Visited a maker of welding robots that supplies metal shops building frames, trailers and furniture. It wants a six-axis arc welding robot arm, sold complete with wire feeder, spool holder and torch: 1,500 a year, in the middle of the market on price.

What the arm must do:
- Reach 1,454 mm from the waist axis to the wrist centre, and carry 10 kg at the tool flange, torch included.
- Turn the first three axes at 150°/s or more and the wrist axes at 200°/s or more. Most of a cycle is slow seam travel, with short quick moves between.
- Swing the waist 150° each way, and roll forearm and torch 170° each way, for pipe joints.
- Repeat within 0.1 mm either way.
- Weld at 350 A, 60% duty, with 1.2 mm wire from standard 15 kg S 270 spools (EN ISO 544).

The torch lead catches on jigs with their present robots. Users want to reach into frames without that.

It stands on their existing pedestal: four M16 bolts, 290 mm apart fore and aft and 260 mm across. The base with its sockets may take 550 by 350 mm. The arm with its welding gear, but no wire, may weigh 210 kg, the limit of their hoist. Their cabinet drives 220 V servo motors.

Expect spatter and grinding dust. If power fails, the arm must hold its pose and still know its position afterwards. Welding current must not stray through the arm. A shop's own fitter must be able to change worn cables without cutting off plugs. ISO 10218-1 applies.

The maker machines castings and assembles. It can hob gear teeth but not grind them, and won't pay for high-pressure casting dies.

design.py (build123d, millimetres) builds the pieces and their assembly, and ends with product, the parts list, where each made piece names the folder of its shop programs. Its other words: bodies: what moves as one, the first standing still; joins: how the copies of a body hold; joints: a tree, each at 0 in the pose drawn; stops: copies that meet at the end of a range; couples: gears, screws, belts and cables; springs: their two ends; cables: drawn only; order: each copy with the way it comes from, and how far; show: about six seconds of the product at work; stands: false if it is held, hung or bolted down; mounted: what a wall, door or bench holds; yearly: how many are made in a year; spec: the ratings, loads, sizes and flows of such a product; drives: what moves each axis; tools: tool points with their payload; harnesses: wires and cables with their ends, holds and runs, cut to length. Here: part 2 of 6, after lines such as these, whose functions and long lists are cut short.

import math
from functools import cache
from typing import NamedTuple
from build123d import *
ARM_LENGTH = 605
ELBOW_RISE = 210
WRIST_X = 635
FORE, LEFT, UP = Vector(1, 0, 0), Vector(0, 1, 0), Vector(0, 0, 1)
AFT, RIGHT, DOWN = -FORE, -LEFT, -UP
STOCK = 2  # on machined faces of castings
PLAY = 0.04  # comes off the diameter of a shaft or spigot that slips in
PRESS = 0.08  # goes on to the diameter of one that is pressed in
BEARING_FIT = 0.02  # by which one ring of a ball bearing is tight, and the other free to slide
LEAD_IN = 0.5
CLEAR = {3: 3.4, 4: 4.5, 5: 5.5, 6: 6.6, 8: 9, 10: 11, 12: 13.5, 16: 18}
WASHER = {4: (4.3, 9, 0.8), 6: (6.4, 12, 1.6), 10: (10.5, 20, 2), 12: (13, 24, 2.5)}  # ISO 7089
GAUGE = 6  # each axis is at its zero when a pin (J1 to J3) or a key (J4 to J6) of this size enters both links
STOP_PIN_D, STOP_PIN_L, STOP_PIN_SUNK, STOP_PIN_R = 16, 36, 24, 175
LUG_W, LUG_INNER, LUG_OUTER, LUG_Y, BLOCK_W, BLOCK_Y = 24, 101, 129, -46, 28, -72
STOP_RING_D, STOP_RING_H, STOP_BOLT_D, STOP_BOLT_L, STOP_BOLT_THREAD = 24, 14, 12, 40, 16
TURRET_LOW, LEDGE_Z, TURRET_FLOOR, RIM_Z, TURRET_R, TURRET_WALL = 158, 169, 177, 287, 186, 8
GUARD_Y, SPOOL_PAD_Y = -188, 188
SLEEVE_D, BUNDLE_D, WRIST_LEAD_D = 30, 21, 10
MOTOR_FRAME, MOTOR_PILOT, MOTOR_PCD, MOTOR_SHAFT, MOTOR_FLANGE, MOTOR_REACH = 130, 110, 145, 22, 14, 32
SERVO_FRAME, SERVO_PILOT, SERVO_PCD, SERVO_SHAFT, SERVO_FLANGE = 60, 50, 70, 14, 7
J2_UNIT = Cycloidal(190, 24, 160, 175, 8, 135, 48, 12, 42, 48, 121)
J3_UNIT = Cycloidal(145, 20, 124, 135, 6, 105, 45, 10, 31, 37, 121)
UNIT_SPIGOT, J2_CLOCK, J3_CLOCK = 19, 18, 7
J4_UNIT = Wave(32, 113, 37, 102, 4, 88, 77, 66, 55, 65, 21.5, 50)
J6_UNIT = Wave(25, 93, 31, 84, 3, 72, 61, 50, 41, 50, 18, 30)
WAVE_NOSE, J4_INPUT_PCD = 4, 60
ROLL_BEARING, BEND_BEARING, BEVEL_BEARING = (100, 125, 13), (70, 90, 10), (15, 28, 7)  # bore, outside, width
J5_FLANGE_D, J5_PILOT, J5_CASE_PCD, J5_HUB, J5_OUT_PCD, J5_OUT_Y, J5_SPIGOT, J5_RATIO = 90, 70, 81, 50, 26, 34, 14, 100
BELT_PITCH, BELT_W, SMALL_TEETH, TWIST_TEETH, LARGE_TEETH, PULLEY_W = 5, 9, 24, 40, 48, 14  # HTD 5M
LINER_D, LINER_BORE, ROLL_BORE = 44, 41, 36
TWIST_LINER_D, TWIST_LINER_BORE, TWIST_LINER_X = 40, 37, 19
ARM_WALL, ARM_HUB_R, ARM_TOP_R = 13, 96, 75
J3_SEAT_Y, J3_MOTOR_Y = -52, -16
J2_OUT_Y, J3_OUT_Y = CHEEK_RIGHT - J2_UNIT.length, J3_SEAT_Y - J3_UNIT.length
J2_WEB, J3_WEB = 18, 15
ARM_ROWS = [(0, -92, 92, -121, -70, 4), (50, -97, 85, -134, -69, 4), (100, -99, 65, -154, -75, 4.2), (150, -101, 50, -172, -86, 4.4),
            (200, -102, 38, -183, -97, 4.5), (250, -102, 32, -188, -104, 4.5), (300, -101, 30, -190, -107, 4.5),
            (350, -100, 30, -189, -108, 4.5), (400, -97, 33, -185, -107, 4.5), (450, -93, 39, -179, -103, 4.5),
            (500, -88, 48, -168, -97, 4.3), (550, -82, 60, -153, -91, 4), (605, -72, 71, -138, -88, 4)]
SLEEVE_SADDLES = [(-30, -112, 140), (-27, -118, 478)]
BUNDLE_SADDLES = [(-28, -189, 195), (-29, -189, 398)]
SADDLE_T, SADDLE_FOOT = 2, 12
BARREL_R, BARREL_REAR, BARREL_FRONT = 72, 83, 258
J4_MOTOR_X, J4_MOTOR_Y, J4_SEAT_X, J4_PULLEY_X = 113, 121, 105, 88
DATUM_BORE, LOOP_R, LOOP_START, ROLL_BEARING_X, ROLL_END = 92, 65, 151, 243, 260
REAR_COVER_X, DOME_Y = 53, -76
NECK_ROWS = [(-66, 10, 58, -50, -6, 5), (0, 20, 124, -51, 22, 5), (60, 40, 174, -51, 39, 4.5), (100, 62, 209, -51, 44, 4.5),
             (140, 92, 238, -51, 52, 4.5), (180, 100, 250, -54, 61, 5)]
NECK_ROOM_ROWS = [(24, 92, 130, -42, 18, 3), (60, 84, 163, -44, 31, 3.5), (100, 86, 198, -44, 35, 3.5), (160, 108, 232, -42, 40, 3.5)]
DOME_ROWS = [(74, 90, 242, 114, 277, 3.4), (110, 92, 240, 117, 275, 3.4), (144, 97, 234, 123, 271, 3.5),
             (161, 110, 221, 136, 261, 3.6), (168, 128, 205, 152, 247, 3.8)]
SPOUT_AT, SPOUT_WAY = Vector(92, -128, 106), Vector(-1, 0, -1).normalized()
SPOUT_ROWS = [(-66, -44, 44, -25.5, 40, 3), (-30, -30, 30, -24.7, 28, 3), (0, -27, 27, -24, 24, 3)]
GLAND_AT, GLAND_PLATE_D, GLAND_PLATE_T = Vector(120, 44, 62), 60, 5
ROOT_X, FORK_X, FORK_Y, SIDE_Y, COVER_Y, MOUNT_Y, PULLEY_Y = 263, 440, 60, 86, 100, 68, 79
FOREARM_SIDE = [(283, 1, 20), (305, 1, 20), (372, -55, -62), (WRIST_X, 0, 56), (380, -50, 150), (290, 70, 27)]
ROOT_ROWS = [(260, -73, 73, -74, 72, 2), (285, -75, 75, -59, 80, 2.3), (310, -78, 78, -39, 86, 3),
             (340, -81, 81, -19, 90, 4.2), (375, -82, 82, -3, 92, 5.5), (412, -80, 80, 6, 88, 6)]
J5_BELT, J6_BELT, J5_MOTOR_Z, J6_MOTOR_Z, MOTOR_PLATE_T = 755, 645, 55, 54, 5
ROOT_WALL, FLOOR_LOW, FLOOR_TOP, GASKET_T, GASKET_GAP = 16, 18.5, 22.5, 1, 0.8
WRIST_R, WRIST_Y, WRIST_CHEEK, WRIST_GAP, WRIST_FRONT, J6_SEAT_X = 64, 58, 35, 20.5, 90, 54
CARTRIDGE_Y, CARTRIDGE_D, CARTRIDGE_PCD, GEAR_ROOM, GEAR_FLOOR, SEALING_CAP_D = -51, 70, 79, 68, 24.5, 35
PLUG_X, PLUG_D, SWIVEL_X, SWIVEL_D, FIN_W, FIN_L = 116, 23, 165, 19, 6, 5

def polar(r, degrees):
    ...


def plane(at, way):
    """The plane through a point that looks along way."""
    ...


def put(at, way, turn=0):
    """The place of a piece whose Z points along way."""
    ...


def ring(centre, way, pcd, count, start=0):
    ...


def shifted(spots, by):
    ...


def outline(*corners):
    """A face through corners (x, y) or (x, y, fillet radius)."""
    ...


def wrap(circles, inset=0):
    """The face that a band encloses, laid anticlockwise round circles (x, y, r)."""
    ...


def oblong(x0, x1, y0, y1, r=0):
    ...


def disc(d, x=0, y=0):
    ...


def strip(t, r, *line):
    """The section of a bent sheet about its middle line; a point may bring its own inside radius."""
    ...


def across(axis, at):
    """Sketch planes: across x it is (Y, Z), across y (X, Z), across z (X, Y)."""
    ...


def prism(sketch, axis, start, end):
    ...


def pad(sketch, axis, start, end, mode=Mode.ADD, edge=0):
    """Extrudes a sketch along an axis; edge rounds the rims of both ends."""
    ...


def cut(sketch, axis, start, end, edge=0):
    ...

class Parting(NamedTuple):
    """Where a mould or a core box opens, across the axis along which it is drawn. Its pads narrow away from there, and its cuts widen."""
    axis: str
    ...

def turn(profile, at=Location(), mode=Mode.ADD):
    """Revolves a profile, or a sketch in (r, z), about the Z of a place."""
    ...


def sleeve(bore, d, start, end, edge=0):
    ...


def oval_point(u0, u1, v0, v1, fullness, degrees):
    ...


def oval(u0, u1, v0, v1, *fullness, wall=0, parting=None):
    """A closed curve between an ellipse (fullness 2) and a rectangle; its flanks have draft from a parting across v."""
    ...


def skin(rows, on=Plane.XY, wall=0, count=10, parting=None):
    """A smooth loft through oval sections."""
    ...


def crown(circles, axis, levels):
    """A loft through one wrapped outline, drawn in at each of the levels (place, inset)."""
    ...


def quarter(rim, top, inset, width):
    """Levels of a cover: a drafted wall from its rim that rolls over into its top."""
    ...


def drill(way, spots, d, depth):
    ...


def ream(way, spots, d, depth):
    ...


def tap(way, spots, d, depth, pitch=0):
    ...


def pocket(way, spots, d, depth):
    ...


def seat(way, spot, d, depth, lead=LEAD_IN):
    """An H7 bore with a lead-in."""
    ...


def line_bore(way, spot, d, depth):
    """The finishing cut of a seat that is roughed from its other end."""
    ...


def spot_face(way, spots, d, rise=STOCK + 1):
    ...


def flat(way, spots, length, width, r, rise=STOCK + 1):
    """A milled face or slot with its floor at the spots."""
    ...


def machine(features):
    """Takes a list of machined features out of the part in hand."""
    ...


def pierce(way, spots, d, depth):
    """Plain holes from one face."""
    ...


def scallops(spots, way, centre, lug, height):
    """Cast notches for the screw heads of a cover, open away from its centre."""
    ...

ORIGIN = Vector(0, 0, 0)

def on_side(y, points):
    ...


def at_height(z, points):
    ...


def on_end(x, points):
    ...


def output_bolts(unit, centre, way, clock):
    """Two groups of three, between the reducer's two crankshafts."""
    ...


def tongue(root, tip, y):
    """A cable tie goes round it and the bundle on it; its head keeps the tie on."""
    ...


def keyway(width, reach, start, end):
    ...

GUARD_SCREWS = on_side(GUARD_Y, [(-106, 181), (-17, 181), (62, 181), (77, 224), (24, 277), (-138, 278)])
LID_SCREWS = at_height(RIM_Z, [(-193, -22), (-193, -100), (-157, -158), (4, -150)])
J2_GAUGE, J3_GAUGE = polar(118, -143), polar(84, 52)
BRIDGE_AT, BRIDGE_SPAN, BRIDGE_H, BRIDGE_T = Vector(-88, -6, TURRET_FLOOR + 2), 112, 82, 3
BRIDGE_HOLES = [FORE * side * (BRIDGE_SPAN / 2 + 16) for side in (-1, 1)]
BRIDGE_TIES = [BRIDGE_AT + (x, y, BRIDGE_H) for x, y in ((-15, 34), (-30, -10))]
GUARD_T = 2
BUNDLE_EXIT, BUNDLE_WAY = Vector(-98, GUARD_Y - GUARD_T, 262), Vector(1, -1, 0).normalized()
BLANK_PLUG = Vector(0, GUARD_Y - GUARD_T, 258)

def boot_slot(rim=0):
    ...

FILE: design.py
def make_cable_guard():
    with BuildPart() as part:
        pad(outline((-146, RIM_Z + GUARD_T), (-146, 174, 22), (88, 174, 16), (105, 198, 16), (94, 217, 16), (22, RIM_Z + GUARD_T, 12)), "y", GUARD_Y - GUARD_T, GUARD_Y)
        pierce(RIGHT, shifted(GUARD_SCREWS, RIGHT * GUARD_T), CLEAR[4], GUARD_T)
        pierce(RIGHT, [BLANK_PLUG], 16, GUARD_T)
        cut(Pos(BUNDLE_EXIT.X, BUNDLE_EXIT.Z) * boot_slot(), "y", GUARD_Y - GUARD_T, GUARD_Y)
    return part.part


STOP_PIN = sleeve(0, STOP_PIN_D + PRESS / 2, 0, STOP_PIN_L, 1)
STOP_PIN_THREAD = tap(DOWN, [ORIGIN], 6, 8)  # it is drawn out by this after a crash


def make_stop_pin():
    with BuildPart() as part:
        turn(STOP_PIN)
        machine([STOP_PIN_THREAD])
    return part.part


def make_cable_bridge():
    leg, low, top = BRIDGE_SPAN / 2, BRIDGE_T / 2, BRIDGE_H - BRIDGE_T / 2
    with BuildPart() as part:
        pad(strip(BRIDGE_T, 3, (-leg - 26, low), (-leg, low), (-leg, top), (leg, top), (leg, low), (leg + 26, low)), "y", -8, 8)
        for p in shifted(BRIDGE_TIES, -BRIDGE_AT):
            pad(Rot(0, 0, -90) * tongue(0, p.X - 10, p.Y), "z", BRIDGE_H - BRIDGE_T, BRIDGE_H)
        pierce(DOWN, BRIDGE_HOLES, CLEAR[6], BRIDGE_T)
    return part.part


def make_turret_lid():
    with BuildPart() as part:
        pad(outline((-201, -12, 4), (-201, -112, 14), (-146, GUARD_Y + 0.5), (9, GUARD_Y + 0.5), (9, -40, 10), (-30, -12, 10)), "z", RIM_Z, RIM_Z + GUARD_T)
        pierce(DOWN, LID_SCREWS, CLEAR[4], GUARD_T)
    return part.part


# ================================================================ lower arm
def saddle_screws(spots, d):
    return [Vector(p) + FORE * side * (d / 2 + SADDLE_FOOT) for p in spots for side in (-1, 1)]


J2_OUT_BOLTS = output_bolts(J2_UNIT, (0, J2_OUT_Y - J2_WEB, 0), RIGHT, J2_CLOCK)
J3_OUT_BOLTS = output_bolts(J3_UNIT, (0, J3_OUT_Y - J3_WEB, ARM_LENGTH), RIGHT, J3_CLOCK)
J2_BOLT_SEALS, J3_BOLT_SEALS, BOLT_SEAL_DEPTH = shifted(J2_OUT_BOLTS, LEFT * J2_WEB), shifted(J3_OUT_BOLTS, LEFT * J3_WEB), 1.15
SADDLE_SCREWS = saddle_screws(SLEEVE_SADDLES, SLEEVE_D) + saddle_screws(BUNDLE_SADDLES, BUNDLE_D)
ARM_PLUGS = [Vector(18, J2_OUT_Y - J2_WEB, -50), Vector(-5, J3_OUT_Y - J3_WEB, ARM_LENGTH + 36)]  # over the carriers' crank openings
LUG_HOLES = [*on_side(LUG_Y, [polar(115, 77), polar(115, 106)]), Vector(-6.5, -56, ARM_LENGTH - 93)]
EAR_T, GAUGE_EARS = 30, [Vector(J2_GAUGE[0], BLOCK_Y - 3, J2_GAUGE[1]), Vector(J3_GAUGE[0], -85, ARM_LENGTH + J3_GAUGE[1])]
ARM_CLAMP_HOLES = drill(LEFT, LUG_HOLES, 5, 58)  # they go right through to hold the arm on the table
ARM_THREADS = [tap(LEFT, LUG_HOLES, 6, 10), tap(RIGHT, ARM_PLUGS, 10, 21, 1), tap(RIGHT, SADDLE_SCREWS, 5, 9)]
ARM_CUTS = [
    spot_face(RIGHT, [(0, J2_OUT_Y - J2_WEB, 0)], 150),
    spot_face(RIGHT, [(0, J3_OUT_Y - J3_WEB, ARM_LENGTH)], 112),
    flat(RIGHT, SLEEVE_SADDLES, 72, 22, 8),
    flat(RIGHT, BUNDLE_SADDLES, 76, 40, 8, 5),
    spot_face(LEFT, [(0, J2_OUT_Y + 5, 0)], J2_UNIT.pilot + 6, 9),
    seat(LEFT, (0, J2_OUT_Y + 5, 0), J2_UNIT.output_d, 5),
    spot_face(LEFT, [(0, J3_OUT_Y + 5, ARM_LENGTH)], J3_UNIT.pilot + 6, 12),
    seat(LEFT, (0, J3_OUT_Y + 5, ARM_LENGTH), J3_UNIT.output_d, 5),
    pocket(LEFT, J2_BOLT_SEALS, 17, BOLT_SEAL_DEPTH),
    pocket(LEFT, J3_BOLT_SEALS, 15, BOLT_SEAL_DEPTH),
    pocket(LEFT, J2_BOLT_SEALS, CLEAR[12], J2_WEB + 3),
    pocket(LEFT, J3_BOLT_SEALS, CLEAR[10], J3_WEB + 3),
    ream(LEFT, GAUGE_EARS, GAUGE, EAR_T + 2),
]


ARM_MOULD = Parting("y", -135)
ARM_FLANKS = ARM_MOULD._replace(draft=1.5)
LOWER_BED, UPPER_BED = Parting("y", -98), Parting("y", -114)  # the parting steps to the widest line of each hub


@cache
def arm_room():
    j2_floor, j3_floor = J2_OUT_Y - J2_WEB - STOCK, J3_OUT_Y - J3_WEB - STOCK
    with BuildPart() as part:
        add(skin(ARM_ROWS[1:-1], wall=ARM_WALL, count=12, parting=ARM_FLANKS))
        LOWER_BED.pad(wrap([(0, 0, ARM_HUB_R - 11), (-30, 124, 45.5)]), "y", -118, -215)
        UPPER_BED.pad(wrap([(-27, 490, 41.5), (0, ARM_LENGTH, ARM_TOP_R - 10)]), "y", -126, -215)
        LOWER_BED.cut(disc(2 * ARM_HUB_R - 16), j2_floor, -50)
        UPPER_BED.cut(disc(2 * ARM_TOP_R - 12, 0, ARM_LENGTH), j3_floor, -50)
        LOWER_BED.pad(disc(2 * ARM_HUB_R - 20), "y", j2_floor, -215)
        UPPER_BED.pad(disc(2 * ARM_TOP_R - 18, 0, ARM_LENGTH), "y", j3_floor, -215)
        for x, y, z in SLEEVE_SADDLES:
            ARM_MOULD.cut(oblong(x - 35, x + 35, z - 9, z + 9, 7), y - STOCK, -60)
    return part.part


@cache
def arm_outside():
    with BuildPart() as part:
        add(skin(ARM_ROWS, count=14, parting=ARM_FLANKS))
        LOWER_BED.pad(disc(2 * ARM_HUB_R), "y", -126, -65, edge=4)
        UPPER_BED.pad(disc(2 * ARM_TOP_R, 0, ARM_LENGTH), "y", -143, -81, edge=4)
        for x, y, z in BUNDLE_SADDLES:
            ARM_MOULD.pad(oblong(x - 30, x + 30, z - 10, z + 10, 5), "y", y - STOCK, -160)
        for angle in (-13, 16):  # stop lugs of the shoulder
            ARM_MOULD.pad(Rot(0, 0, angle) * oblong(-LUG_W / 2, LUG_W / 2, LUG_INNER, LUG_OUTER, 4), "y", LUG_Y, -112, edge=2)
        ARM_MOULD.pad(Pos(0, ARM_LENGTH) * Rot(0, 0, -4) * oblong(-LUG_W / 2, LUG_W / 2, -106, -80, 4), "y", -56, -115, edge=2)  # and of the elbow
        for p, (x, z), bed in zip(GAUGE_EARS, (J2_GAUGE, J3_GAUGE), (LOWER_BED, UPPER_BED)):
            ARM_MOULD.pad(wrap([(p.X, p.Z, 8), (p.X - x / 3, p.Z - z / 3, 14)]), "y", p.Y, bed.at - 1)
        ARM_MOULD.cut(disc(J2_UNIT.pilot), J2_OUT_Y + 5 + STOCK, -60)
        ARM_MOULD.cut(disc(J3_UNIT.pilot, 0, ARM_LENGTH), J3_OUT_Y + 5 + STOCK, -70)
    return part.part


def make_lower_arm():
    with BuildPart() as part:
        add(arm_outside())
        add(arm_room(), mode=Mode.SUBTRACT)
        machine([ARM_CLAMP_HOLES, *ARM_CUTS])
        machine(ARM_THREADS)
    return part.part


def saddle(d):
    leg, end, low = (d + SADDLE_T) / 2, d / 2 + SADDLE_FOOT + 6, SADDLE_T / 2
    with BuildPart() as part:
        pad(strip(SADDLE_T, 2, (-end, low), (-leg, low), (-leg, d + low, d / 4), (leg, d + low, d / 4), (leg, low), (end, low)), "y", -8, 8)
        pierce(DOWN, saddle_screws([ORIGIN], d), CLEAR[5], SADDLE_T)
    return part.part


def make_sleeve_saddle():
    return saddle(SLEEVE_D)


def make_bundle_saddle():
    return saddle(BUNDLE_D)


# ================================================================ elbow
J3_SEAT, J3_MOTOR_AT = Vector(0, J3_SEAT_Y, 0), Vector(0, J3_MOTOR_Y, 0)
J4_SEAT, J4_MOTOR_AT = Vector(J4_SEAT_X, 0, ELBOW_RISE), Vector(J4_MOTOR_X, J4_MOTOR_Y, ELBOW_RISE)
J3_CASE_BOLTS, J3_MOTOR_BOLTS = ring(J3_SEAT, RIGHT, J3_UNIT.case_pcd, 16, 11.25), ring(J3_MOTOR_AT, LEFT, MOTOR_PCD, 4, 45)
J4_CASE_END = J4_SEAT + FORE * J4_UNIT.case_t
J4_CASE_SCREWS, J4_MOTOR_SCREWS = ring(J4_CASE_END, FORE, J4_UNIT.case_pcd, 12, 15), ring(J4_MOTOR_AT, FORE, SERVO_PCD, 4, 45)
PEAR = [(y, ELBOW_RISE + z, r) for y, z, r in ((0, 0, BARREL_R - 0.5), (112, -142.5, -102), (133, -14, 26), (133, 14, 26), (112, 142.5, -102))]
REAR_SCREWS = on_end(BARREL_REAR, [(y, ELBOW_RISE + z) for y, z in ((153, 0), (74, 40), (74, -40), (-28, 59), (-28, -59))])
DOME_CENTRE = Vector(166, DOME_Y, 196)
DOME_SCREWS = on_side(DOME_Y, [oval_point(97, 235, 121, 270, DOME_ROWS[0][5], a) for a in (-13, 17, 80, 112, 162, 282)])
J3_BUFFERS = on_side(J3_SEAT_Y, [(85, 6), (13, 85)])
J3_PLUG = Vector(0, -27, -78.5)
J3_GREASE_WAY = [drill(DOWN, [J3_PLUG], 6, 56), tap(DOWN, [J3_PLUG], 10, 10, 1)]
BRACKET_X = -78
BRACKET_SCREWS = on_end(BRACKET_X, [(-40, z) for z in (-44, 44, 58)])
GLAND_SCREWS = ring(GLAND_AT, LEFT, 50, 4, 0)
WRIST_GLAND = Vector(LOOP_START + 12, -62, ELBOW_RISE - 52)  # the leads of J5 and J6 enter the barrel along its wall
AIR_PORTS, SPARE_PORT = on_end(90, [(-88, 236), (-88, 207)]), Vector(90, -100, 172)
PAD_XS, PAD_Z = (125, 195), ELBOW_RISE + BARREL_R + 3
ELBOW_THREADS = [tap(AFT, J4_CASE_SCREWS, 4, 12.5)]
CLAMP_HOLES = on_side(J3_SEAT_Y, [(-36, 83), (34, 83)])  # they hold the housing on the mill
ELBOW_CUTS = [
    flat(RIGHT, [DOME_CENTRE], 180, 190, 25),
    tap(RIGHT, DOME_SCREWS, 4, 13),
    spot_face(RIGHT, [J3_SEAT], 196),
    seat(RIGHT, J3_SEAT, J3_UNIT.pilot, UNIT_SPIGOT + 1),
    tap(RIGHT, J3_CASE_BOLTS, 6, 17),
    ream(RIGHT, J3_BUFFERS, STOP_BOLT_D, STOP_BOLT_L - STOP_RING_H),
    tap(RIGHT, shifted(J3_BUFFERS, LEFT * (STOP_BOLT_L - STOP_RING_H)), 10, STOP_BOLT_THREAD + 2.5),
    ream(RIGHT, on_side(J3_SEAT_Y, [J3_GAUGE]), GAUGE, 10),
    spot_face(RIGHT, [WRIST_GLAND], 32),
    drill(RIGHT, [WRIST_GLAND], 18.5, 42),
    tap(RIGHT, [WRIST_GLAND], 20, 12, 1.5),
    drill(RIGHT, CLAMP_HOLES, CLEAR[6], 52),
    flat(LEFT, [J3_MOTOR_AT], MOTOR_FRAME + 2, MOTOR_FRAME + 2, 11),
    seat(LEFT, J3_MOTOR_AT, MOTOR_PILOT, 6),
    tap(LEFT, J3_MOTOR_BOLTS, 8, 18),
    spot_face(LEFT, [GLAND_AT], GLAND_PLATE_D + 6),
    tap(LEFT, GLAND_SCREWS, 4, 6.5),
    flat(AFT, [(BARREL_REAR, 44, ELBOW_RISE + 2)], 250, 152, 10),
    tap(AFT, REAR_SCREWS, 4, 10),
    spot_face(AFT, [J4_SEAT], J4_UNIT.case_d + 4),
    seat(AFT, J4_SEAT, J4_UNIT.case_d, J4_UNIT.case_t),
    seat(AFT, J4_CASE_END, DATUM_BORE, LOOP_START + 3 - J4_CASE_END.X, 0),  # the roll bearing's seat is set true to it
    flat(AFT, [J4_MOTOR_AT + FORE * 3], SERVO_PILOT + 2, SERVO_PILOT + 0.2, SERVO_PILOT / 2 + 0.1, 14),  # the motor slides in it to tension the belt
    tap(AFT, shifted(J4_MOTOR_SCREWS, AFT * 10), 4, 14),
    flat(AFT, shifted(BRACKET_SCREWS, LEFT * 8), 44, 22, 10.5),
    tap(AFT, BRACKET_SCREWS, 6, 13.5),
    flat(UP, at_height(PAD_Z, [(x, 0) for x in PAD_XS]), 40, 130, 11),
    tap(UP, at_height(PAD_Z, [(x, y) for x in PAD_XS for y in (-44, 44)]), 6, 10),
]
BARREL_MOUTH = Vector(BARREL_FRONT, 0, ELBOW_RISE)
BARREL_CUTS = [
    spot_face(FORE, [BARREL_MOUTH], 2 * BARREL_R + 4, STOCK + 2),
    seat(FORE, BARREL_MOUTH, ROLL_BEARING[1] + BEARING_FIT, BARREL_FRONT - ROLL_BEARING_X + 1),
    flat(FORE, [(BARREL_FRONT - 3, 0, ELBOW_RISE - BARREL_R)], GAUGE, 14, GAUGE / 2),
    flat(FORE, [J4_MOTOR_AT], SERVO_FRAME + 8, SERVO_FRAME + 8, 11, STOCK + 2),
]


ELBOW_MOULD, ELBOW_BED = Parting("y", 0), Parting("y", -20)  # the parting steps to the middle of the rib, round the elbow's plate
NECK_BOX, BELT_BOX = Parting("y", -28), Parting("x", BARREL_REAR - STOCK)


def barrel():
    return ELBOW_MOULD.body(disc(2 * BARREL_R, 0, ELBOW_RISE), "x", BARREL_REAR - STOCK + 0.3, BARREL_FRONT + STOCK + 1.5)


def user_pads():
    """Two pads for the user's gear."""
    plans = [outline((x - 11, -58, 9), (x + 11, -58, 9), (x + 12.2, 0, 100), (x + 11, 54, 9), (x - 11, 54, 9), (x - 12.2, 0, 100)) for x in PAD_XS]
    return [ELBOW_MOULD.body(plan, "z", ELBOW_RISE + 28, PAD_Z + STOCK + 0.8, edge=5) for plan in plans]


def dome_seat(parting, wall):
    """The outline of the dome's rim, from the seat's face to a parting."""
    face = DOME_Y - STOCK
    return Solid.make_loft([across("y", y) * oval(*DOME_ROWS[0][1:], wall=wall - lean) for y, lean in ((face, 0), (parting.at, parting.lean(face)))], ruled=True)


@cache
def elbow_outside():
    with BuildPart() as part:
        ELBOW_BED.pad(outline((BRACKET_X + 1, -78.3, 22), (64, -78.3, 14), (100.5, -28, 14), (100.5, 96.5, 10), (-52, 96.5, 6), (-52, 76, 6), (BRACKET_X + 1, 76, 12)),
                      "y", J3_SEAT_Y + 0.5, -2, edge=4)
        add(skin(NECK_ROWS))
        ELBOW_BED.pad(outline((40, -50), (88, -44), (227, 100, 200), (254, 142), (254, 170), (200, 170)), "y", -30, -10, edge=4)  # rib along the neck's front
        add(dome_seat(ELBOW_MOULD, 0))
        ELBOW_MOULD.pad(disc(GLAND_PLATE_D + 4, GLAND_AT.X, GLAND_AT.Z), "y", GLAND_AT.Y + STOCK, 0)
        # The elbow's own seats.
        ELBOW_MOULD.pad(disc(J3_UNIT.flange_d + 1), "y", J3_SEAT_Y - STOCK, -30)
        for p in J3_BUFFERS:
            ELBOW_MOULD.pad(disc(STOP_RING_D, p.X, p.Z), "y", J3_SEAT_Y - STOCK, ELBOW_BED.at)
        for p in BRACKET_SCREWS:
            ELBOW_BED.pad(wrap([(p.Y, p.Z, 7.2), (0, p.Z, 8)]) & oblong(-60, ELBOW_BED.at, -80, 80), "x", BRACKET_X - STOCK - 0.5, -70)
        ELBOW_BED.cut(oblong(-68, 68, -68, 68, 12), J3_MOTOR_Y + STOCK, 60)
        ELBOW_BED.cut(disc(J3_UNIT.pilot - 2 * STOCK), J3_SEAT_Y - STOCK, J3_SEAT_Y + UNIT_SPIGOT - 1)
        ELBOW_BED.cut(disc(48), -60, 0)
        # The barrel of the roll axis and the ear of its motor.
        add([barrel(), *user_pads()])
        add(prism(wrap(PEAR), "x", BARREL_REAR - STOCK, J4_MOTOR_X + 5) & ELBOW_MOULD.slab("x", 0, J4_MOTOR_X + 0.5))
        ELBOW_MOULD.pad(Pos(J4_MOTOR_Y, ELBOW_RISE) * outline((-70, -33), (31, -31, 6), (31, 31, 6), (-70, 33)), "x", J4_SEAT_X, J4_MOTOR_X + STOCK + 2.6)
    return part.part


@cache
def neck_room():
    """The way of the leads from the dome to the gland plate, with the window into the barrel."""
    with BuildPart() as part:
        add(skin(NECK_ROOM_ROWS))
        ELBOW_MOULD.cut(oblong(60, 260, ELBOW_RISE - BARREL_R - 0.5, 200), 0, 60)
        add(dome_seat(NECK_BOX, 13))
        ELBOW_MOULD.pad(disc(40, GLAND_AT.X, GLAND_AT.Z), "y", GLAND_AT.Y + STOCK, 0)
        add([barrel(), *user_pads()], mode=Mode.SUBTRACT)
        ELBOW_MOULD.pad(disc(30, WRIST_GLAND.X, WRIST_GLAND.Z), "y", WRIST_GLAND.Y - STOCK, -20, Mode.SUBTRACT)
        Parting("y", DOME_Y).pad(oblong(160, 222, ELBOW_RISE - 32, ELBOW_RISE + 40, 12), "y", DOME_Y, -40)
    return part.part


@cache
def loop_room():
    mouth_r = ROLL_BEARING[1] / 2 - STOCK - 1
    with BuildPart() as part:
        turn(outline((0, LOOP_START - 1), (LOOP_R, LOOP_START + 0.5, 5), (LOOP_R, ROLL_BEARING_X - 5, 3), (mouth_r, ROLL_BEARING_X - 3), (mouth_r, BARREL_FRONT + 5),
                     (mouth_r - 2, BARREL_FRONT + 60), (0, BARREL_FRONT + 63)), put((0, 0, ELBOW_RISE), FORE))
    return part.part


@cache
def belt_room():
    """Behind the rear cover, with the seat of the reducer."""
    with BuildPart() as part:
        BELT_BOX.pad(wrap(PEAR, 5), "x", BELT_BOX.at, J4_SEAT_X - STOCK)
        for p in REAR_SCREWS:
            BELT_BOX.cut(disc(11, p.Y, p.Z), BELT_BOX.at, J4_SEAT_X)
        for d, end in ((J4_UNIT.case_d, J4_CASE_END.X - STOCK), (DATUM_BORE, LOOP_START + 12)):
            BELT_BOX.pad(disc(d - 2 * STOCK, 0, ELBOW_RISE), "x", J4_SEAT_X - STOCK, end)
    return part.part


def make_elbow_housing():
    with BuildPart() as part:
        add(elbow_outside())
        for room in (neck_room(), loop_room(), belt_room()):
            add(room, mode=Mode.SUBTRACT)
        machine(ELBOW_CUTS + BARREL_CUTS)
        machine(J3_GREASE_WAY + ELBOW_THREADS)
    return part.part


COVER_WALL, REAR_LUG, SIDE_LUG, DOME_LUG = 4, 4, 4, 8
BUSH_AT = Vector(REAR_COVER_X + 1, 0, ELBOW_RISE)
BUSH_SCREWS = ring(BUSH_AT, AFT, 55, 4, 45)
REAR_COVER_CUTS = [
    flat(FORE, [(BARREL_REAR, 44, ELBOW_RISE)], 270, 180, 40),
    drill(FORE, REAR_SCREWS, CLEAR[4], REAR_LUG + 1),
    spot_face(AFT, [BUSH_AT], 66),
    pocket(AFT, [BUSH_AT], 46, 9),
    tap(AFT, BUSH_SCREWS, 3, 8),
]


@cache
def rear_cover_room():
    with BuildPart() as room:
        add(crown(PEAR, "x", quarter(BARREL_REAR + 4, REAR_COVER_X + COVER_WALL, COVER_WALL, 6)))
        for p in REAR_SCREWS:
            turn([(0, -5), (7.4, -5), (8.6, 30), (0, 30)], put(p, AFT), Mode.SUBTRACT)
        turn([(0, 0), (34, 0), (32, 6), (0, 6)], put(BUSH_AT, FORE), Mode.SUBTRACT)
    return room.part


@cache
def rear_cover_casting():
    with BuildPart() as part:
        add(crown(PEAR, "x", quarter(BARREL_REAR + STOCK, REAR_COVER_X, 0, 10)))
        add(rear_cover_room(), mode=Mode.SUBTRACT)
        scallops(REAR_SCREWS[:3], AFT, (0, 60, ELBOW_RISE), REAR_LUG, 28)
        scallops(REAR_SCREWS[3:], AFT, BUSH_AT, REAR_LUG, 28)
    return part.part


def make_rear_cover():
    with BuildPart() as part:
        add(rear_cover_casting())
        machine(REAR_COVER_CUTS)
    return part.part


CABLE_BUSH = [(LINER_BORE / 2, -5), (22.9, -5, LEAD_IN), (22.9, 0), (32, 0), (32, 5, 1), (LINER_BORE / 2, 5, 2)]
CABLE_BUSH_CUTS = [drill(UP, ring((0, 0, 5), UP, 55, 4, 45), CLEAR[3], 6)]


def make_cable_bush():
    with BuildPart() as part:
        turn(CABLE_BUSH)
        machine(CABLE_BUSH_CUTS)
    return part.part


DOME_CUTS = [
    flat(LEFT, [DOME_CENTRE], 200, 210, 40),
    drill(LEFT, DOME_SCREWS, CLEAR[4], DOME_LUG + 3),
    flat(AFT, [(SPARE_PORT.X, -92, 203)], 48, 100, 11),
    tap(AFT, AIR_PORTS, 10, 14, 1),
    tap(AFT, [SPARE_PORT], 16, 14, 1.5),
]


DOME_MOULD = Parting("y", DOME_Y + STOCK)


@cache
def dome_outside():
    rim = DOME_MOULD.at
    with BuildPart() as ports:  # their bosses run down to the rim
        for p, r in zip((*AIR_PORTS, SPARE_PORT), (8.5, 8.5, 12)):
            pad(wrap([(p.Y, p.Z, r), (rim + 20, p.Z, r + 1)]), "x", 80, 104)
        DOME_MOULD.pad(oblong(SPARE_PORT.X - STOCK - 0.5, 110, 150, 260), "y", rim, -120, Mode.INTERSECT)
    with BuildPart() as part:
        add(skin(DOME_ROWS, Plane.XZ))
        add(skin(SPOUT_ROWS, Plane(SPOUT_AT, -plane(SPOUT_AT, SPOUT_WAY).x_dir, SPOUT_WAY), count=5))
        add(ports.part)
        scallops(DOME_SCREWS, RIGHT, DOME_CENTRE, DOME_LUG, 88)
    return part.part


@cache
def dome_room():
    with BuildPart() as part:
        add(skin([*DOME_ROWS[:2], *((row[0] - COVER_WALL, *row[1:]) for row in DOME_ROWS[2:])], Plane.XZ, COVER_WALL))
        for p in DOME_SCREWS:
            turn([(0, -5), (9.3, -5), (11.3, 99), (0, 99)], put(p, RIGHT), Mode.SUBTRACT)
    return part.part


def spout_room():
    with BuildPart() as part:
        turn([(0, -72), (SLEEVE_D / 2 + 3, -72), (SLEEVE_D / 2 + 4, -12), (SLEEVE_D / 2 + 4, 1), (0, 1)], put(SPOUT_AT, SPOUT_WAY))
    return part.part


def make_cable_dome():
    with BuildPart() as part:
        add(dome_outside())
        add([dome_room(), spout_room()], mode=Mode.SUBTRACT)
        machine(DOME_CUTS)
    return part.part


# One split gland with a slit insert takes the leads of both motors; their plugs pass its hole in the plate.
MOTOR_GLAND, MOTOR_GLAND_BORES = GLAND_AT + LEFT * GLAND_PLATE_T, [(8.5, -5.5), (7, 5.5)]
GLAND_PLATE_CUTS = [tap(LEFT, [MOTOR_GLAND], 32, 8, 1.5)]

def make_gland_plate():
    with BuildPart() as part:
        pad(disc(GLAND_PLATE_D, GLAND_AT.X, GLAND_AT.Z), "y", GLAND_AT.Y, GLAND_AT.Y + GLAND_PLATE_T)
        pierce(RIGHT, GLAND_SCREWS, CLEAR[4], GLAND_PLATE_T)
        machine(GLAND_PLATE_CUTS)
    return part.part


KEY_W, KEY_L, KEYWAY_DEPTH = 5, 12, 2.4  # DIN 6885
# The reducer of J4 lies at the rear of the barrel, and a slow hollow shaft carries the forearm. The torch cable has its bore to itself;
# the leads of J5 and J6 are wound round it in a loose coil that opens and closes as it turns, and pass through its front flange
J4_OUT_X, ROLL_WAIST, ROLL_FLANGE_X, ROLL_PILOT, ROOT_PCD = J4_CASE_END.X + WAVE_NOSE, 46, ROLL_BEARING_X - 2, ROLL_BEARING[0], 58
ROLL_SHAFT = [(LINER_D / 2, J4_OUT_X - 3, LEAD_IN), ((J4_UNIT.pilot - PLAY) / 2, J4_OUT_X - 3, LEAD_IN), ((J4_UNIT.pilot - PLAY) / 2, J4_OUT_X), (43, J4_OUT_X, LEAD_IN),
              (43, J4_OUT_X + 11), (34, J4_OUT_X + 11), (34, J4_OUT_X + 16), (ROLL_WAIST / 2, J4_OUT_X + 22),  # a cone keeps the coil from under the screws' heads
              (ROLL_WAIST / 2, ROLL_FLANGE_X), (53, ROLL_FLANGE_X, LEAD_IN), (53, ROLL_BEARING_X),
              ((ROLL_PILOT + BEARING_FIT) / 2, ROLL_BEARING_X), ((ROLL_PILOT + BEARING_FIT) / 2, ROLL_END - 4), ((ROLL_PILOT - PLAY) / 2, ROLL_END - 3),
              ((ROLL_PILOT - PLAY) / 2, ROLL_END, LEAD_IN), (ROLL_BORE / 2, ROLL_END, LEAD_IN), (ROLL_BORE / 2, J4_OUT_X + 12), (LINER_BORE / 2, J4_OUT_X + 7), (LINER_D / 2, J4_OUT_X + 7)]
J4_OUT_SCREWS = ring((0, 0, J4_OUT_X + 11), UP, J4_UNIT.output_pcd, 8)
ROOT_BOLTS, ROOT_DOWEL = [polar(ROOT_PCD / 2, 22.5 - 45 * k) for k in range(6)], polar(40, 67.5)
LEAD_HOLE, LEAD_HOLE_D = polar(36.5, 112.5), 20  # the plugs of the harness's rear end pass it one by one
# A horseshoe on two spacers keeps the coil's turns side by side; the coil ends in a tie on its tip.
GUIDE_R, GUIDE_W, GUIDE_T, TIE_BEARING, SPACER_L, SPACER_STUD = 42, 32, 4, 337.5, 25, 8
GUIDE_X = ROLL_FLANGE_X - SPACER_L - GUIDE_T
SPACERS = at_height(ROLL_FLANGE_X, [polar(GUIDE_R, TIE_BEARING - a) for a in (45, 135)])
ROLL_SHAFT_CUTS = [drill(UP, ring((0, 0, ROLL_END), UP, J4_UNIT.output_pcd, 8), 7.5, 20),  # the reducer's screws and their key pass here
                   drill(UP, at_height(ROLL_END, [LEAD_HOLE]), LEAD_HOLE_D, 20), tap(UP, at_height(ROLL_END, ROOT_BOLTS), 6, 14.5), ream(UP, at_height(ROLL_END, [ROOT_DOWEL]), 6, 10),
                   drill(DOWN, shifted(J4_OUT_SCREWS, DOWN * 11), CLEAR[4], 12)]
SPACER_THREADS = tap(DOWN, SPACERS, 4, SPACER_STUD + 2)


def make_roll_shaft():
    with BuildPart() as part:
        turn(ROLL_SHAFT)
        machine([*ROLL_SHAFT_CUTS, SPACER_THREADS])
    return part.part


def make_coil_guide():
    with BuildPart() as part:
        with BuildSketch(Plane.XY.offset(GUIDE_X)) as horseshoe:
            Circle(GUIDE_R + GUIDE_W / 2)
            Circle(GUIDE_R - GUIDE_W / 2, mode=Mode.SUBTRACT)
            add(Rot(0, 0, TIE_BEARING) * oblong(-LOOP_R, LOOP_R, 8, LOOP_R), mode=Mode.SUBTRACT)
            fillet(horseshoe.vertices().group_by(Axis(ORIGIN, Vector(*polar(1, TIE_BEARING + 90))), tol_digits=2)[-1], 4)
        extrude(amount=GUIDE_T)
        pierce(UP, shifted(SPACERS, DOWN * SPACER_L), CLEAR[4], GUIDE_T)
        pierce(DOWN, at_height(GUIDE_X, [polar(J4_UNIT.output_pcd / 2, a) for a in range(180, 360, 45)]), 9, GUIDE_T)  # for the reducer's screws
        pierce(DOWN, at_height(GUIDE_X, [polar(GUIDE_R + side, TIE_BEARING) for side in (-6, 6)]), 4, GUIDE_T)
    return part.part


ROLL_LINER = sleeve(LINER_BORE, LINER_D + PRESS, BUSH_AT.X + 8, J4_OUT_X + 7, LEAD_IN)
# The twist liner stands still: it is pressed and sealed into the wrist body, and the tool flange turns round its front end.
# Two slots there keep the torch cable's plug from turning
TWIST_LINER = [(TWIST_LINER_BORE / 2, TWIST_LINER_X, LEAD_IN), ((TWIST_LINER_D + PRESS) / 2, TWIST_LINER_X, LEAD_IN), ((TWIST_LINER_D + PRESS) / 2, GEAR_FLOOR + 1),
               (TWIST_LINER_D / 2, GEAR_FLOOR + 2), (TWIST_LINER_D / 2, PLUG_X + FIN_L, LEAD_IN), (TWIST_LINER_BORE / 2, PLUG_X + FIN_L, LEAD_IN)]
TWIST_LINER_SLOTS = flat(UP, [(0, 0, PLUG_X - 1)], TWIST_LINER_D + 12, FIN_W, 2, FIN_L + 1)


def make_roll_liner():
    with BuildPart() as part:
        turn(ROLL_LINER)
    return part.part


def make_twist_liner():
    with BuildPart() as part:
        turn(TWIST_LINER)
        machine([TWIST_LINER_SLOTS])
    return part.part


GROOVE_W, GROOVE_DEPTH, PULLEY_RIM = 3.2, 2.2, 2


def pulley_r(teeth):
    return teeth * BELT_PITCH / 2 / math.pi - 0.57


def pulley_profile(teeth, bore):
    r = pulley_r(teeth)
    return [(bore / 2, 0, 0.3), (r + 3, 0), (r + 3, PULLEY_RIM), (r, PULLEY_RIM), (r, PULLEY_W), (bore / 2, PULLEY_W, 0.3)]


def pulley_cuts(teeth, bore):
    """The set screw's hole over the key; a deep one is opened out down to its thread."""
    wall, z = pulley_r(teeth) - bore / 2, PULLEY_W / 2
    sunk = max(0, round(wall - 12))
    return [*[drill(FORE, [(pulley_r(teeth), 0, z)], CLEAR[3], sunk)] * bool(sunk), tap(FORE, [(pulley_r(teeth) - sunk, 0, z)], 3, wall - sunk + 1.5)]


def pulley_blank(teeth, profile):
    with BuildPart(mode=Mode.PRIVATE) as part:
        turn(profile)
        with BuildSketch(Plane.XY.offset(PULLEY_RIM)):
            with PolarLocations(pulley_r(teeth), teeth):
                SlotOverall(2 * GROOVE_DEPTH, GROOVE_W)
        extrude(amount=PULLEY_W, mode=Mode.SUBTRACT)
    return part.part


def pulley(teeth, bore):
    with BuildPart() as part:
        add(pulley_blank(teeth, pulley_profile(teeth, bore)))
        keyway(KEY_W, bore / 2 + KEYWAY_DEPTH, -PULLEY_W, PULLEY_W)
        machine(pulley_cuts(teeth, bore))
    return part.part


def make_small_pulley():
    return pulley(SMALL_TEETH, SERVO_SHAFT)


def make_twist_pulley():
    return pulley(TWIST_TEETH, SERVO_SHAFT)


# The large pulley is a cup over the reducer's input shaft, screwed to its end.
CUP_DEPTH, CUP_T, CUP_R = J4_PULLEY_X + PULLEY_W - J4_SEAT_X + J4_UNIT.input_l, 4, 34.8
LARGE_PULLEY_PROFILE = [*pulley_profile(LARGE_TEETH, J4_UNIT.input_d)[:-1], (CUP_R, PULLEY_W), (CUP_R, CUP_DEPTH + CUP_T, LEAD_IN), (25, CUP_DEPTH + CUP_T, LEAD_IN),
                        (25, CUP_DEPTH), (J4_UNIT.input_d / 2, CUP_DEPTH)]
LARGE_PULLEY_HOLES = drill(UP, ring((0, 0, CUP_DEPTH + CUP_T), UP, J4_INPUT_PCD, 6), CLEAR[3], CUP_T + 1)


def make_large_pulley():
    with BuildPart() as part:
        add(pulley_blank(LARGE_TEETH, LARGE_PULLEY_PROFILE))
        machine([LARGE_PULLEY_HOLES])
    return part.part


# ================================================================ forearm
def belt_span(length, teeth=SMALL_TEETH):
    """From a small pulley to one of so many teeth."""
    straight, step = length - (teeth + SMALL_TEETH) * BELT_PITCH / 2, (teeth - SMALL_TEETH) * BELT_PITCH / math.pi
    return (straight + math.sqrt(straight ** 2 - 2 * step ** 2)) / 4


J5_MOTOR_AT = Vector(WRIST_X - math.sqrt(belt_span(J5_BELT) ** 2 - J5_MOTOR_Z ** 2), MOUNT_Y, J5_MOTOR_Z)
J6_MOTOR_AT = Vector(WRIST_X - math.sqrt(belt_span(J6_BELT, TWIST_TEETH) ** 2 - J6_MOTOR_Z ** 2), -MOUNT_Y, J6_MOTOR_Z)
PLATE_SLOTS = [(x, y) for x in (-39, 39) for y in (-14, 14)]
J5_PLATE_SCREWS, J6_PLATE_SCREWS = (shifted(on_side(0, PLATE_SLOTS), at) for at in (J5_MOTOR_AT, J6_MOTOR_AT))
COVER_SPOTS = [(685, -9), (606, 57), (512, 74), (413, 91), (313, 92.5), (268, 31), (299, -14), (381, 11), (483, -14.5), (586, -40.5)]
RIM_Y, ROOT_SCREWS, CLIP_LUGS = SIDE_Y - GASKET_GAP, on_end(ROLL_END + ROOT_WALL, ROOT_BOLTS), [(466, -73), (466, 73)]
ROOT_SEATS = spot_face(FORE, ROOT_SCREWS, WASHER[6][1] + 1)
FOREARM_HOLES = [tap(UP, at_height(92, CLIP_LUGS), 4, 5), tap(DOWN, at_height(-21, CLIP_LUGS), 4, 5)]
J5_GAUGE_R = 62
J5_SEAT = Vector(WRIST_X, MOUNT_Y, 0)
J5_CASE_SCREWS = ring(J5_SEAT, LEFT, J5_CASE_PCD, 12, 15)
FOREARM_CUTS = [
    *(feature for way, motor, screws in ((LEFT, J5_MOTOR_AT, J5_PLATE_SCREWS), (RIGHT, J6_MOTOR_AT, J6_PLATE_SCREWS)) for feature in (
        flat(way, [(478, way.Y * RIM_Y, 22)], 470, 190, 40, STOCK + 2),
        tap(way, on_side(way.Y * RIM_Y, COVER_SPOTS), 4, 9.5),
        flat(way, [motor], 98, 62, 8),
        tap(way, screws, 4, 10))),
    spot_face(LEFT, [J5_SEAT], J5_FLANGE_D + 1, SIDE_Y - MOUNT_Y),
    pocket(LEFT, [J5_SEAT], J5_PILOT - 0.6, 9)._replace(lead=0.8),
    tap(LEFT, J5_CASE_SCREWS, 4, 10),
    spot_face(RIGHT, [(WRIST_X, -72, 0)], 93, SIDE_Y - 72),
    seat(RIGHT, (WRIST_X, -72, 0), BEND_BEARING[1] + BEARING_FIT, 13),
    line_bore(RIGHT, (WRIST_X, FORK_Y, 0), J5_PILOT, 9),  # through the bearing's seat and in line with it
    flat(RIGHT, [(WRIST_X + J5_GAUGE_R + 2, -FORK_Y - 2, 0)], 16, GAUGE, GAUGE / 2, 20),
    spot_face(AFT, [(ROLL_END - 2.5, 0, 0)], ROLL_PILOT + 16, STOCK + 2),
    seat(AFT, (ROLL_END - 2.5, 0, 0), ROLL_PILOT, 2.5),
    pocket(AFT, [(ROLL_END, 0, 0)], ROLL_BORE, ROOT_WALL + STOCK + 1),
    flat(AFT, on_end(ROLL_END + ROOT_WALL + 2, [LEAD_HOLE]), 30, 20, 8.5, ROOT_WALL + 2),  # the motors' plugs pass here
    flat(AFT, [(ROOT_X + 2, 0, -BARREL_R)], GAUGE, 14, GAUGE / 2, 5),
    drill(AFT, on_end(ROLL_END, ROOT_BOLTS), CLEAR[6], ROOT_WALL + STOCK + 1),
    ream(AFT, on_end(ROLL_END, [ROOT_DOWEL]), 6.05, 9),
]


FOREARM_MOULD, FOREARM_POCKETS, FOREARM_BOXES = Parting("y", 0), Parting("y", 0, 1.5), Parting("y", 0, 0.6)
WRIST_MOTORS = ((1, J5_MOTOR_AT), (-1, J6_MOTOR_AT))


@cache
def forearm_outside():
    rim, floor = RIM_Y + STOCK, FORK_Y + 5
    with BuildPart() as side_room:
        add(FOREARM_POCKETS.along(wrap(FOREARM_SIDE, 5), rim + 1, floor, sign=-1))
        for x, z in COVER_SPOTS:
            FOREARM_POCKETS.pad(disc(10, x, z), "y", rim + 2, FORK_Y, Mode.SUBTRACT)
    with BuildPart() as part:
        add(skin(ROOT_ROWS, Plane.YZ))
        add(FOREARM_MOULD.slab("x", ROOT_X - 2.5, FORK_X), mode=Mode.INTERSECT)
        for side in (-1, 1):
            FOREARM_MOULD.pad(wrap(FOREARM_SIDE), "y", side * rim, 0)
        FOREARM_MOULD.pad(disc(ROLL_PILOT + 12), "x", ROLL_END - 3.5 - STOCK, ROOT_X + 5)
        # The lugs for the user's hose clips and the zero mark of the bend axis run on to the fork's faces
        for x, y in CLIP_LUGS:
            FOREARM_MOULD.pad(wrap([(x, y, 9), (x, y / 2, 10)]), "z", -22.3, 93.3, edge=3)
        FOREARM_MOULD.pad(oblong(WRIST_X + 50, WRIST_X + J5_GAUGE_R, -11, 11, 2.5), "y", -80, -50, edge=2)
        add([side_room.part, side_room.part.mirror(Plane.XZ)], mode=Mode.SUBTRACT)
        for (side, motor), top, bore in zip(WRIST_MOTORS, (MOUNT_Y, 72), (J5_PILOT, BEND_BEARING[1])):
            FOREARM_POCKETS.pad(Pos(motor.X, motor.Z) * oblong(-47, 47, -24, 24, 6), "y", side * (MOUNT_Y + STOCK), side * FORK_Y)
            for boss in (disc(104), outline((-29, -47.5), (-7, -53), (5, 53), (-29, 59))):  # it is webbed to both walls
                FOREARM_POCKETS.pad(Pos(WRIST_X, 0) * boss, "y", side * (top + STOCK), side * FORK_Y)
            FOREARM_POCKETS.cut(disc(bore - 2 * STOCK, WRIST_X), side * 80, side * FORK_Y)
    return part.part


@cache
def fork_room():
    """The gap of the fork, and the trough of the torch cable."""
    with BuildPart() as part:
        FOREARM_BOXES.pad(disc(72), "x", ROLL_END + ROOT_WALL + STOCK, FORK_X + 30)
        FOREARM_BOXES.pad(oblong(ROOT_X, 500, -40, FLOOR_LOW - 0.3), "y", -40, 40, Mode.INTERSECT)
        FOREARM_BOXES.pad(outline((FORK_X - 9, 0), (FORK_X + 4, 0), (FORK_X + 4, 28), (FORK_X + 0.2, 28), (FORK_X + 0.2, FLOOR_LOW - 0.5, 6), (FORK_X - 9, FLOOR_LOW - 0.5)), "y", -30, 30)
        half = [(FORK_X + 1.2, FORK_Y, 24), (739, FORK_Y)]
        FOREARM_MOULD.pad(outline((FORK_X, 0), *((p[0], -p[1], *p[2:]) for p in half), (740.2, 0), *half[::-1]), "z", -85, 120)
    return part.part


@cache
def motor_room():
    """A floor shuts it off from the trough of the torch cable."""
    wall = ROLL_END + ROOT_WALL
    with BuildPart() as part:
        for side, motor in WRIST_MOTORS:
            FOREARM_BOXES.pad(outline((wall, FLOOR_TOP, 1.5), (FORK_X - 7, FLOOR_TOP, 4), (FORK_X - 7, 87, 6), (385, 94, 60), (wall, 90, 14)), "y", side * FORK_Y, 0)
            for window in (oblong(-33, 33, -31.3, 31.3, 4), oblong(-48, 0, -8.5, 8.5, 1)):
                FOREARM_MOULD.pad(Pos(motor.X, motor.Z) * window, "y", side * (MOUNT_Y + STOCK), side * (FORK_Y - 0.1))
        FOREARM_MOULD.pad(oblong(wall + 4, 336, 28, 82, 8), "y", -FORK_Y - 5, -50)  # hand hole of the leads
    return part.part


def make_forearm():
    with BuildPart() as part:
        add(forearm_outside())
        add([fork_room(), motor_room()], mode=Mode.SUBTRACT)
        machine(FOREARM_CUTS)
        machine([ROOT_SEATS, *FOREARM_HOLES])
    return part.part


def make_cover_gasket():
    with BuildPart() as part:
        pad(wrap(FOREARM_SIDE, 0.2), "z", -GASKET_T / 2, GASKET_T / 2)
        cut(wrap(FOREARM_SIDE, 5) - [disc(11, x, z) for x, z in COVER_SPOTS], "z", -GASKET_T, GASKET_T)
        pierce(UP, at_height(GASKET_T / 2, COVER_SPOTS), 4.2, GASKET_T)
    return part.part


def side_cover_cuts(way):
    spots = on_side(way.Y * SIDE_Y, COVER_SPOTS)
    return [flat(-way, [(478, way.Y * SIDE_Y, 22)], 470, 190, 40), drill(-way, spots, CLEAR[4], SIDE_LUG + 1)]


@cache
def side_cover_room(side):
    with BuildPart() as room:
        add(crown(FOREARM_SIDE, "y", quarter(side * (SIDE_Y - 3), side * (COVER_Y - COVER_WALL), COVER_WALL, 9)))
        for p in on_side(side * SIDE_Y, COVER_SPOTS):
            turn([(0, -5), (7.8, -5), (8.8, 15), (0, 15)], put(p, LEFT * side), Mode.SUBTRACT)
    return room.part


@cache
def side_cover_casting(side):
    with BuildPart() as part:
        add(crown(FOREARM_SIDE, "y", quarter(side * (SIDE_Y - STOCK), side * COVER_Y, 0, 13)))
        add(side_cover_room(side), mode=Mode.SUBTRACT)
        for p in on_side(side * SIDE_Y, COVER_SPOTS):
            turn([(0, SIDE_LUG), (4.6, SIDE_LUG), (5.2, 15), (0, 15)], put(p, LEFT * side), Mode.SUBTRACT)
    return part.part


def make_left_forearm_cover():
    with BuildPart() as part:
        add(side_cover_casting(1))
        machine(side_cover_cuts(LEFT))
    return part.part


def make_right_forearm_cover():
    left = make_left_forearm_cover()
    with BuildPart() as part:
        mirror(left, Plane.XZ)
    return part.part


MOTOR_PLATE_CUTS = [tap(UP, ring((0, 0, MOTOR_PLATE_T), UP, SERVO_PCD, 4, 45), 5, MOTOR_PLATE_T + 2)]


def make_motor_plate():  # its slots tension the belt
    with BuildPart() as part:
        with BuildSketch():
            RectangleRounded(94, SERVO_FRAME, 8)
            Circle(SERVO_PILOT / 2 + 0.15, mode=Mode.SUBTRACT)
            with Locations(*PLATE_SLOTS):
                SlotOverall(CLEAR[4] + 3, CLEAR[4], mode=Mode.SUBTRACT)
        extrude(amount=MOTOR_PLATE_T)
        machine(MOTOR_PLATE_CUTS)
    return part.part


# ================================================================ wrist
J5_OUT_SCREWS = ring((0, J5_OUT_Y - 8, 0), RIGHT, J5_OUT_PCD, 8, 22.5)
J6_SEAT = Vector(J6_SEAT_X, 0, 0)
J6_CASE_SCREWS = ring(J6_SEAT, FORE, J6_UNIT.case_pcd, 12, 15)
CARTRIDGE_SCREWS = [plane((0, CARTRIDGE_Y, 0), RIGHT).from_local_coords(polar(CARTRIDGE_PCD / 2, a)) for a in range(0, 360, 60)]
WRIST_PLUGS = [tap(way, [FORE * 32 + way * 45], 10, 13, 1) for way in (UP, DOWN)]  # inlet and outlet of the gear room
WRIST_THREADS = [*WRIST_PLUGS, tap(FORE, J6_CASE_SCREWS, J6_UNIT.case_screw, 8.5)]
WRIST_CUTS = [
    spot_face(FORE, [(WRIST_FRONT, 0, 0)], 2 * WRIST_R + 26, STOCK + 2),
    seat(FORE, (WRIST_FRONT, 0, 0), J6_UNIT.case_d, WRIST_FRONT - J6_SEAT_X),
    pocket(FORE, [J6_SEAT], GEAR_ROOM, J6_SEAT_X - GEAR_FLOOR),
    seat(FORE, (GEAR_FLOOR, 0, 0), TWIST_LINER_D, GEAR_FLOOR - TWIST_LINER_X, lead=0),
    pocket(FORE, [(TWIST_LINER_X, 0, 0)], TWIST_LINER_BORE, 3),
    flat(FORE, [(WRIST_FRONT - 3, 0, WRIST_R - 3)], GAUGE, 22, GAUGE / 2),
    spot_face(RIGHT, [(0, CARTRIDGE_Y, 0)], 89, 8),
    seat(RIGHT, (0, CARTRIDGE_Y, 0), CARTRIDGE_D, -CARTRIDGE_Y - GEAR_FLOOR),
    tap(RIGHT, CARTRIDGE_SCREWS, 4, 9.5),
    seat(RIGHT, (0, -GEAR_FLOOR, 0), SEALING_CAP_D, 7, lead=0),
    spot_face(RIGHT, [(0, J5_OUT_Y - 8, 0)], SEALING_CAP_D - 1, 9),
    line_bore(RIGHT, (0, J5_OUT_Y - 17, 0), SEALING_CAP_D, 9),
    ream(RIGHT, [(0, J5_OUT_Y - 8, 0)], J5_SPIGOT, 14),  # it centres the wrist on the reducer, in line with the cartridge's seat
    flat(RIGHT, [(J5_GAUGE_R, 1.5 - WRIST_Y, 0)], 18, GAUGE, GAUGE / 2),
    spot_face(LEFT, [(0, J5_OUT_Y + 2, 0)], J5_PILOT + 4, 23),
    pocket(LEFT, [(0, J5_OUT_Y + 2, 0)], J5_HUB - 5, 2),
    drill(LEFT, shifted(J5_OUT_SCREWS, LEFT * 8), CLEAR[5], 9),
]


WRIST_MOULD = Parting("z", 0)


@cache
def wrist_outside():
    front = WRIST_FRONT + STOCK + 1
    with BuildPart() as part:
        WRIST_MOULD.pad(oblong(-WRIST_Y - 2, WRIST_Y + 2, -WRIST_R, WRIST_R, 42), "x", 40.5, front + 12, edge=11)
        for side in (-1, 1):
            WRIST_MOULD.pad(wrap([(0, 0, 49), (50, 0, WRIST_CHEEK - 3)]), "y", side * (WRIST_GAP - 0.9), side * (WRIST_Y + 2))
        WRIST_MOULD.pad(oblong(-WRIST_Y - 0.2, WRIST_Y + 0.2, -WRIST_CHEEK, WRIST_CHEEK, 4), "x", 42, front + 2)
        WRIST_MOULD.pad(oblong(63, front + 4, -13, 13, 4), "z", -WRIST_R - 3, WRIST_R + 3, edge=2)  # pads of the zero marks
        WRIST_MOULD.pad(oblong(-60, front, -WRIST_Y, WRIST_Y), "z", -80, 80, Mode.INTERSECT)
        turn(outline((0, 13.5), (40, 15, 8), (43, 44), (0, 44)), put(ORIGIN, FORE, 90))
        WRIST_MOULD.pad(disc(18.5, 31.5), "z", -45, 45, edge=1.5)  # bosses of the grease plugs
    return part.part


@cache
def wrist_room():
    """The gear room, open to the front and to the right, with the rounded mouth by which the torch cable enters."""
    with BuildPart() as part:
        turn(outline((0, -81), (24, -80), (24, 14.8), (TWIST_LINER_BORE / 2, 15, 3.9), (TWIST_LINER_BORE / 2, 30), (0, 30)), put(ORIGIN, FORE, 90))
        add(WRIST_MOULD.slab("y", -WRIST_GAP, WRIST_GAP), mode=Mode.INTERSECT)
        turn([(0, 25.5), (32, 26.5), (32, J6_SEAT_X + STOCK), (44.5, J6_SEAT_X + STOCK + 0.5), (44.5, WRIST_FRONT + 3.2), (34, WRIST_FRONT + 6), (33, 124), (0, 126)], put(ORIGIN, FORE, 90))
        WRIST_MOULD.pad(disc(GEAR_ROOM - 3), "y", -88, -26.5)
    return part.part


def bend_room():
    """The pocket of the bend axis's reducer."""
    return WRIST_MOULD.body(disc(J5_PILOT), "y", J5_OUT_Y + 4, 100)


def make_wrist_body():
    with BuildPart() as part:
        add(wrist_outside())
        add([wrist_room(), bend_room()], mode=Mode.SUBTRACT)
        machine(WRIST_CUTS)
        machine(WRIST_THREADS)
    return part.part


# The cartridge and the shaft lie on the bend axis; z counts from the wrist centre.
BEVEL_SEAT_R, BEND_SEAT_R, SPIGOT_R = (BEVEL_BEARING[1] - BEARING_FIT) / 2, (BEND_BEARING[0] + BEARING_FIT) / 2, (CARTRIDGE_D - PLAY) / 2
BEVEL_BEARING_ZS, BEVEL_SEAL_Z, CARTRIDGE_RING_Z, SHIM_T = (43, 62.5), 70, 47, 0.5
CIRCLIP_D, CIRCLIP_W, CIRCLIP_T, CIRCLIP_GROOVE_W = 68.2, 2.8, 2, 2.2  # snap ring SW 70: it keeps the bend bearing on its shoulder
BEND_BEARING_Z, CARTRIDGE_END = 61, 77
CIRCLIP_GROOVE_Z = BEND_BEARING_Z + BEND_BEARING[2]
CARTRIDGE = [(BEVEL_SEAT_R, 43, LEAD_IN), (SPIGOT_R, 43, LEAD_IN),
             *((r, CARTRIDGE_RING_Z + z) for r, z in ((SPIGOT_R, -1.3), (33.4, -1.3), (33.4, 1.3), (SPIGOT_R, 1.3))),
             (SPIGOT_R, -CARTRIDGE_Y), (44, -CARTRIDGE_Y), (44, 55), (35.8, 55), (35.8, BEND_BEARING_Z), (BEND_SEAT_R, BEND_BEARING_Z),
             *((r, CIRCLIP_GROOVE_Z + z) for r, z in ((BEND_SEAT_R, 0), (CIRCLIP_D / 2, 0), (CIRCLIP_D / 2, CIRCLIP_GROOVE_W), (BEND_SEAT_R, CIRCLIP_GROOVE_W))),
             (BEND_SEAT_R, CARTRIDGE_END, 1), (BEVEL_SEAT_R, CARTRIDGE_END, LEAD_IN), (BEVEL_SEAT_R, BEVEL_BEARING_ZS[1]), (12, BEVEL_BEARING_ZS[1]), (12, 50), (BEVEL_SEAT_R, 50)]
CARTRIDGE_CUTS = [drill(DOWN, ring((0, 0, -CARTRIDGE_Y), UP, CARTRIDGE_PCD, 6), CLEAR[4], 5),
                  flat(UP, at_height(56, [(0, -36), (0, 36)]), 14, 20, 6.5, CARTRIDGE_END - 56)]  # a puller's claws reach behind the bend bearing here


def make_bearing_cartridge():
    with BuildPart() as part:
        turn(CARTRIDGE)
        machine(CARTRIDGE_CUTS)
    return part.part


BEVEL_SHAFT = [(0, 28), ((SERVO_SHAFT - PLAY) / 2, 28, LEAD_IN), ((SERVO_SHAFT - PLAY) / 2, 43.5), (7.5, 44), (7.5, BEVEL_SEAL_Z - 0.5), (9, BEVEL_SEAL_Z - 0.5, 0.3), (9, PULLEY_Y),
               ((SERVO_SHAFT - PLAY) / 2, PULLEY_Y), ((SERVO_SHAFT - PLAY) / 2, PULLEY_Y + PULLEY_W + 1, LEAD_IN), (0, PULLEY_Y + PULLEY_W + 1)]
BEVEL_KEYS = [Vector(4, 0, 36), Vector(4, 0, PULLEY_Y + PULLEY_W / 2)]
BEVEL_SHAFT_CUTS = [flat(FORE, BEVEL_KEYS, KEY_W, KEY_L, KEY_W / 2, 3.5)]


def make_bevel_shaft():
    with BuildPart() as part:
        turn(BEVEL_SHAFT)
        machine(BEVEL_SHAFT_CUTS)
    return part.part


J6_CASE_X = J6_SEAT_X + J6_UNIT.case_t
J6_OUT_X, WRIST_CAP_GRIP = J6_CASE_X + WAVE_NOSE, 2
WRIST_CAP = sleeve(J6_UNIT.hub_d + 1, J6_UNIT.case_d - 0.2, J6_CASE_X, WRIST_FRONT, 0.3)
WRIST_CAP_SEATS = ring((0, 0, J6_CASE_X + WRIST_CAP_GRIP), UP, J6_UNIT.case_pcd, 12, 15)
WRIST_CAP_CUTS = [spot_face(UP, WRIST_CAP_SEATS, 6), drill(UP, WRIST_CAP_SEATS, CLEAR[J6_UNIT.case_screw], WRIST_CAP_GRIP + 1)]
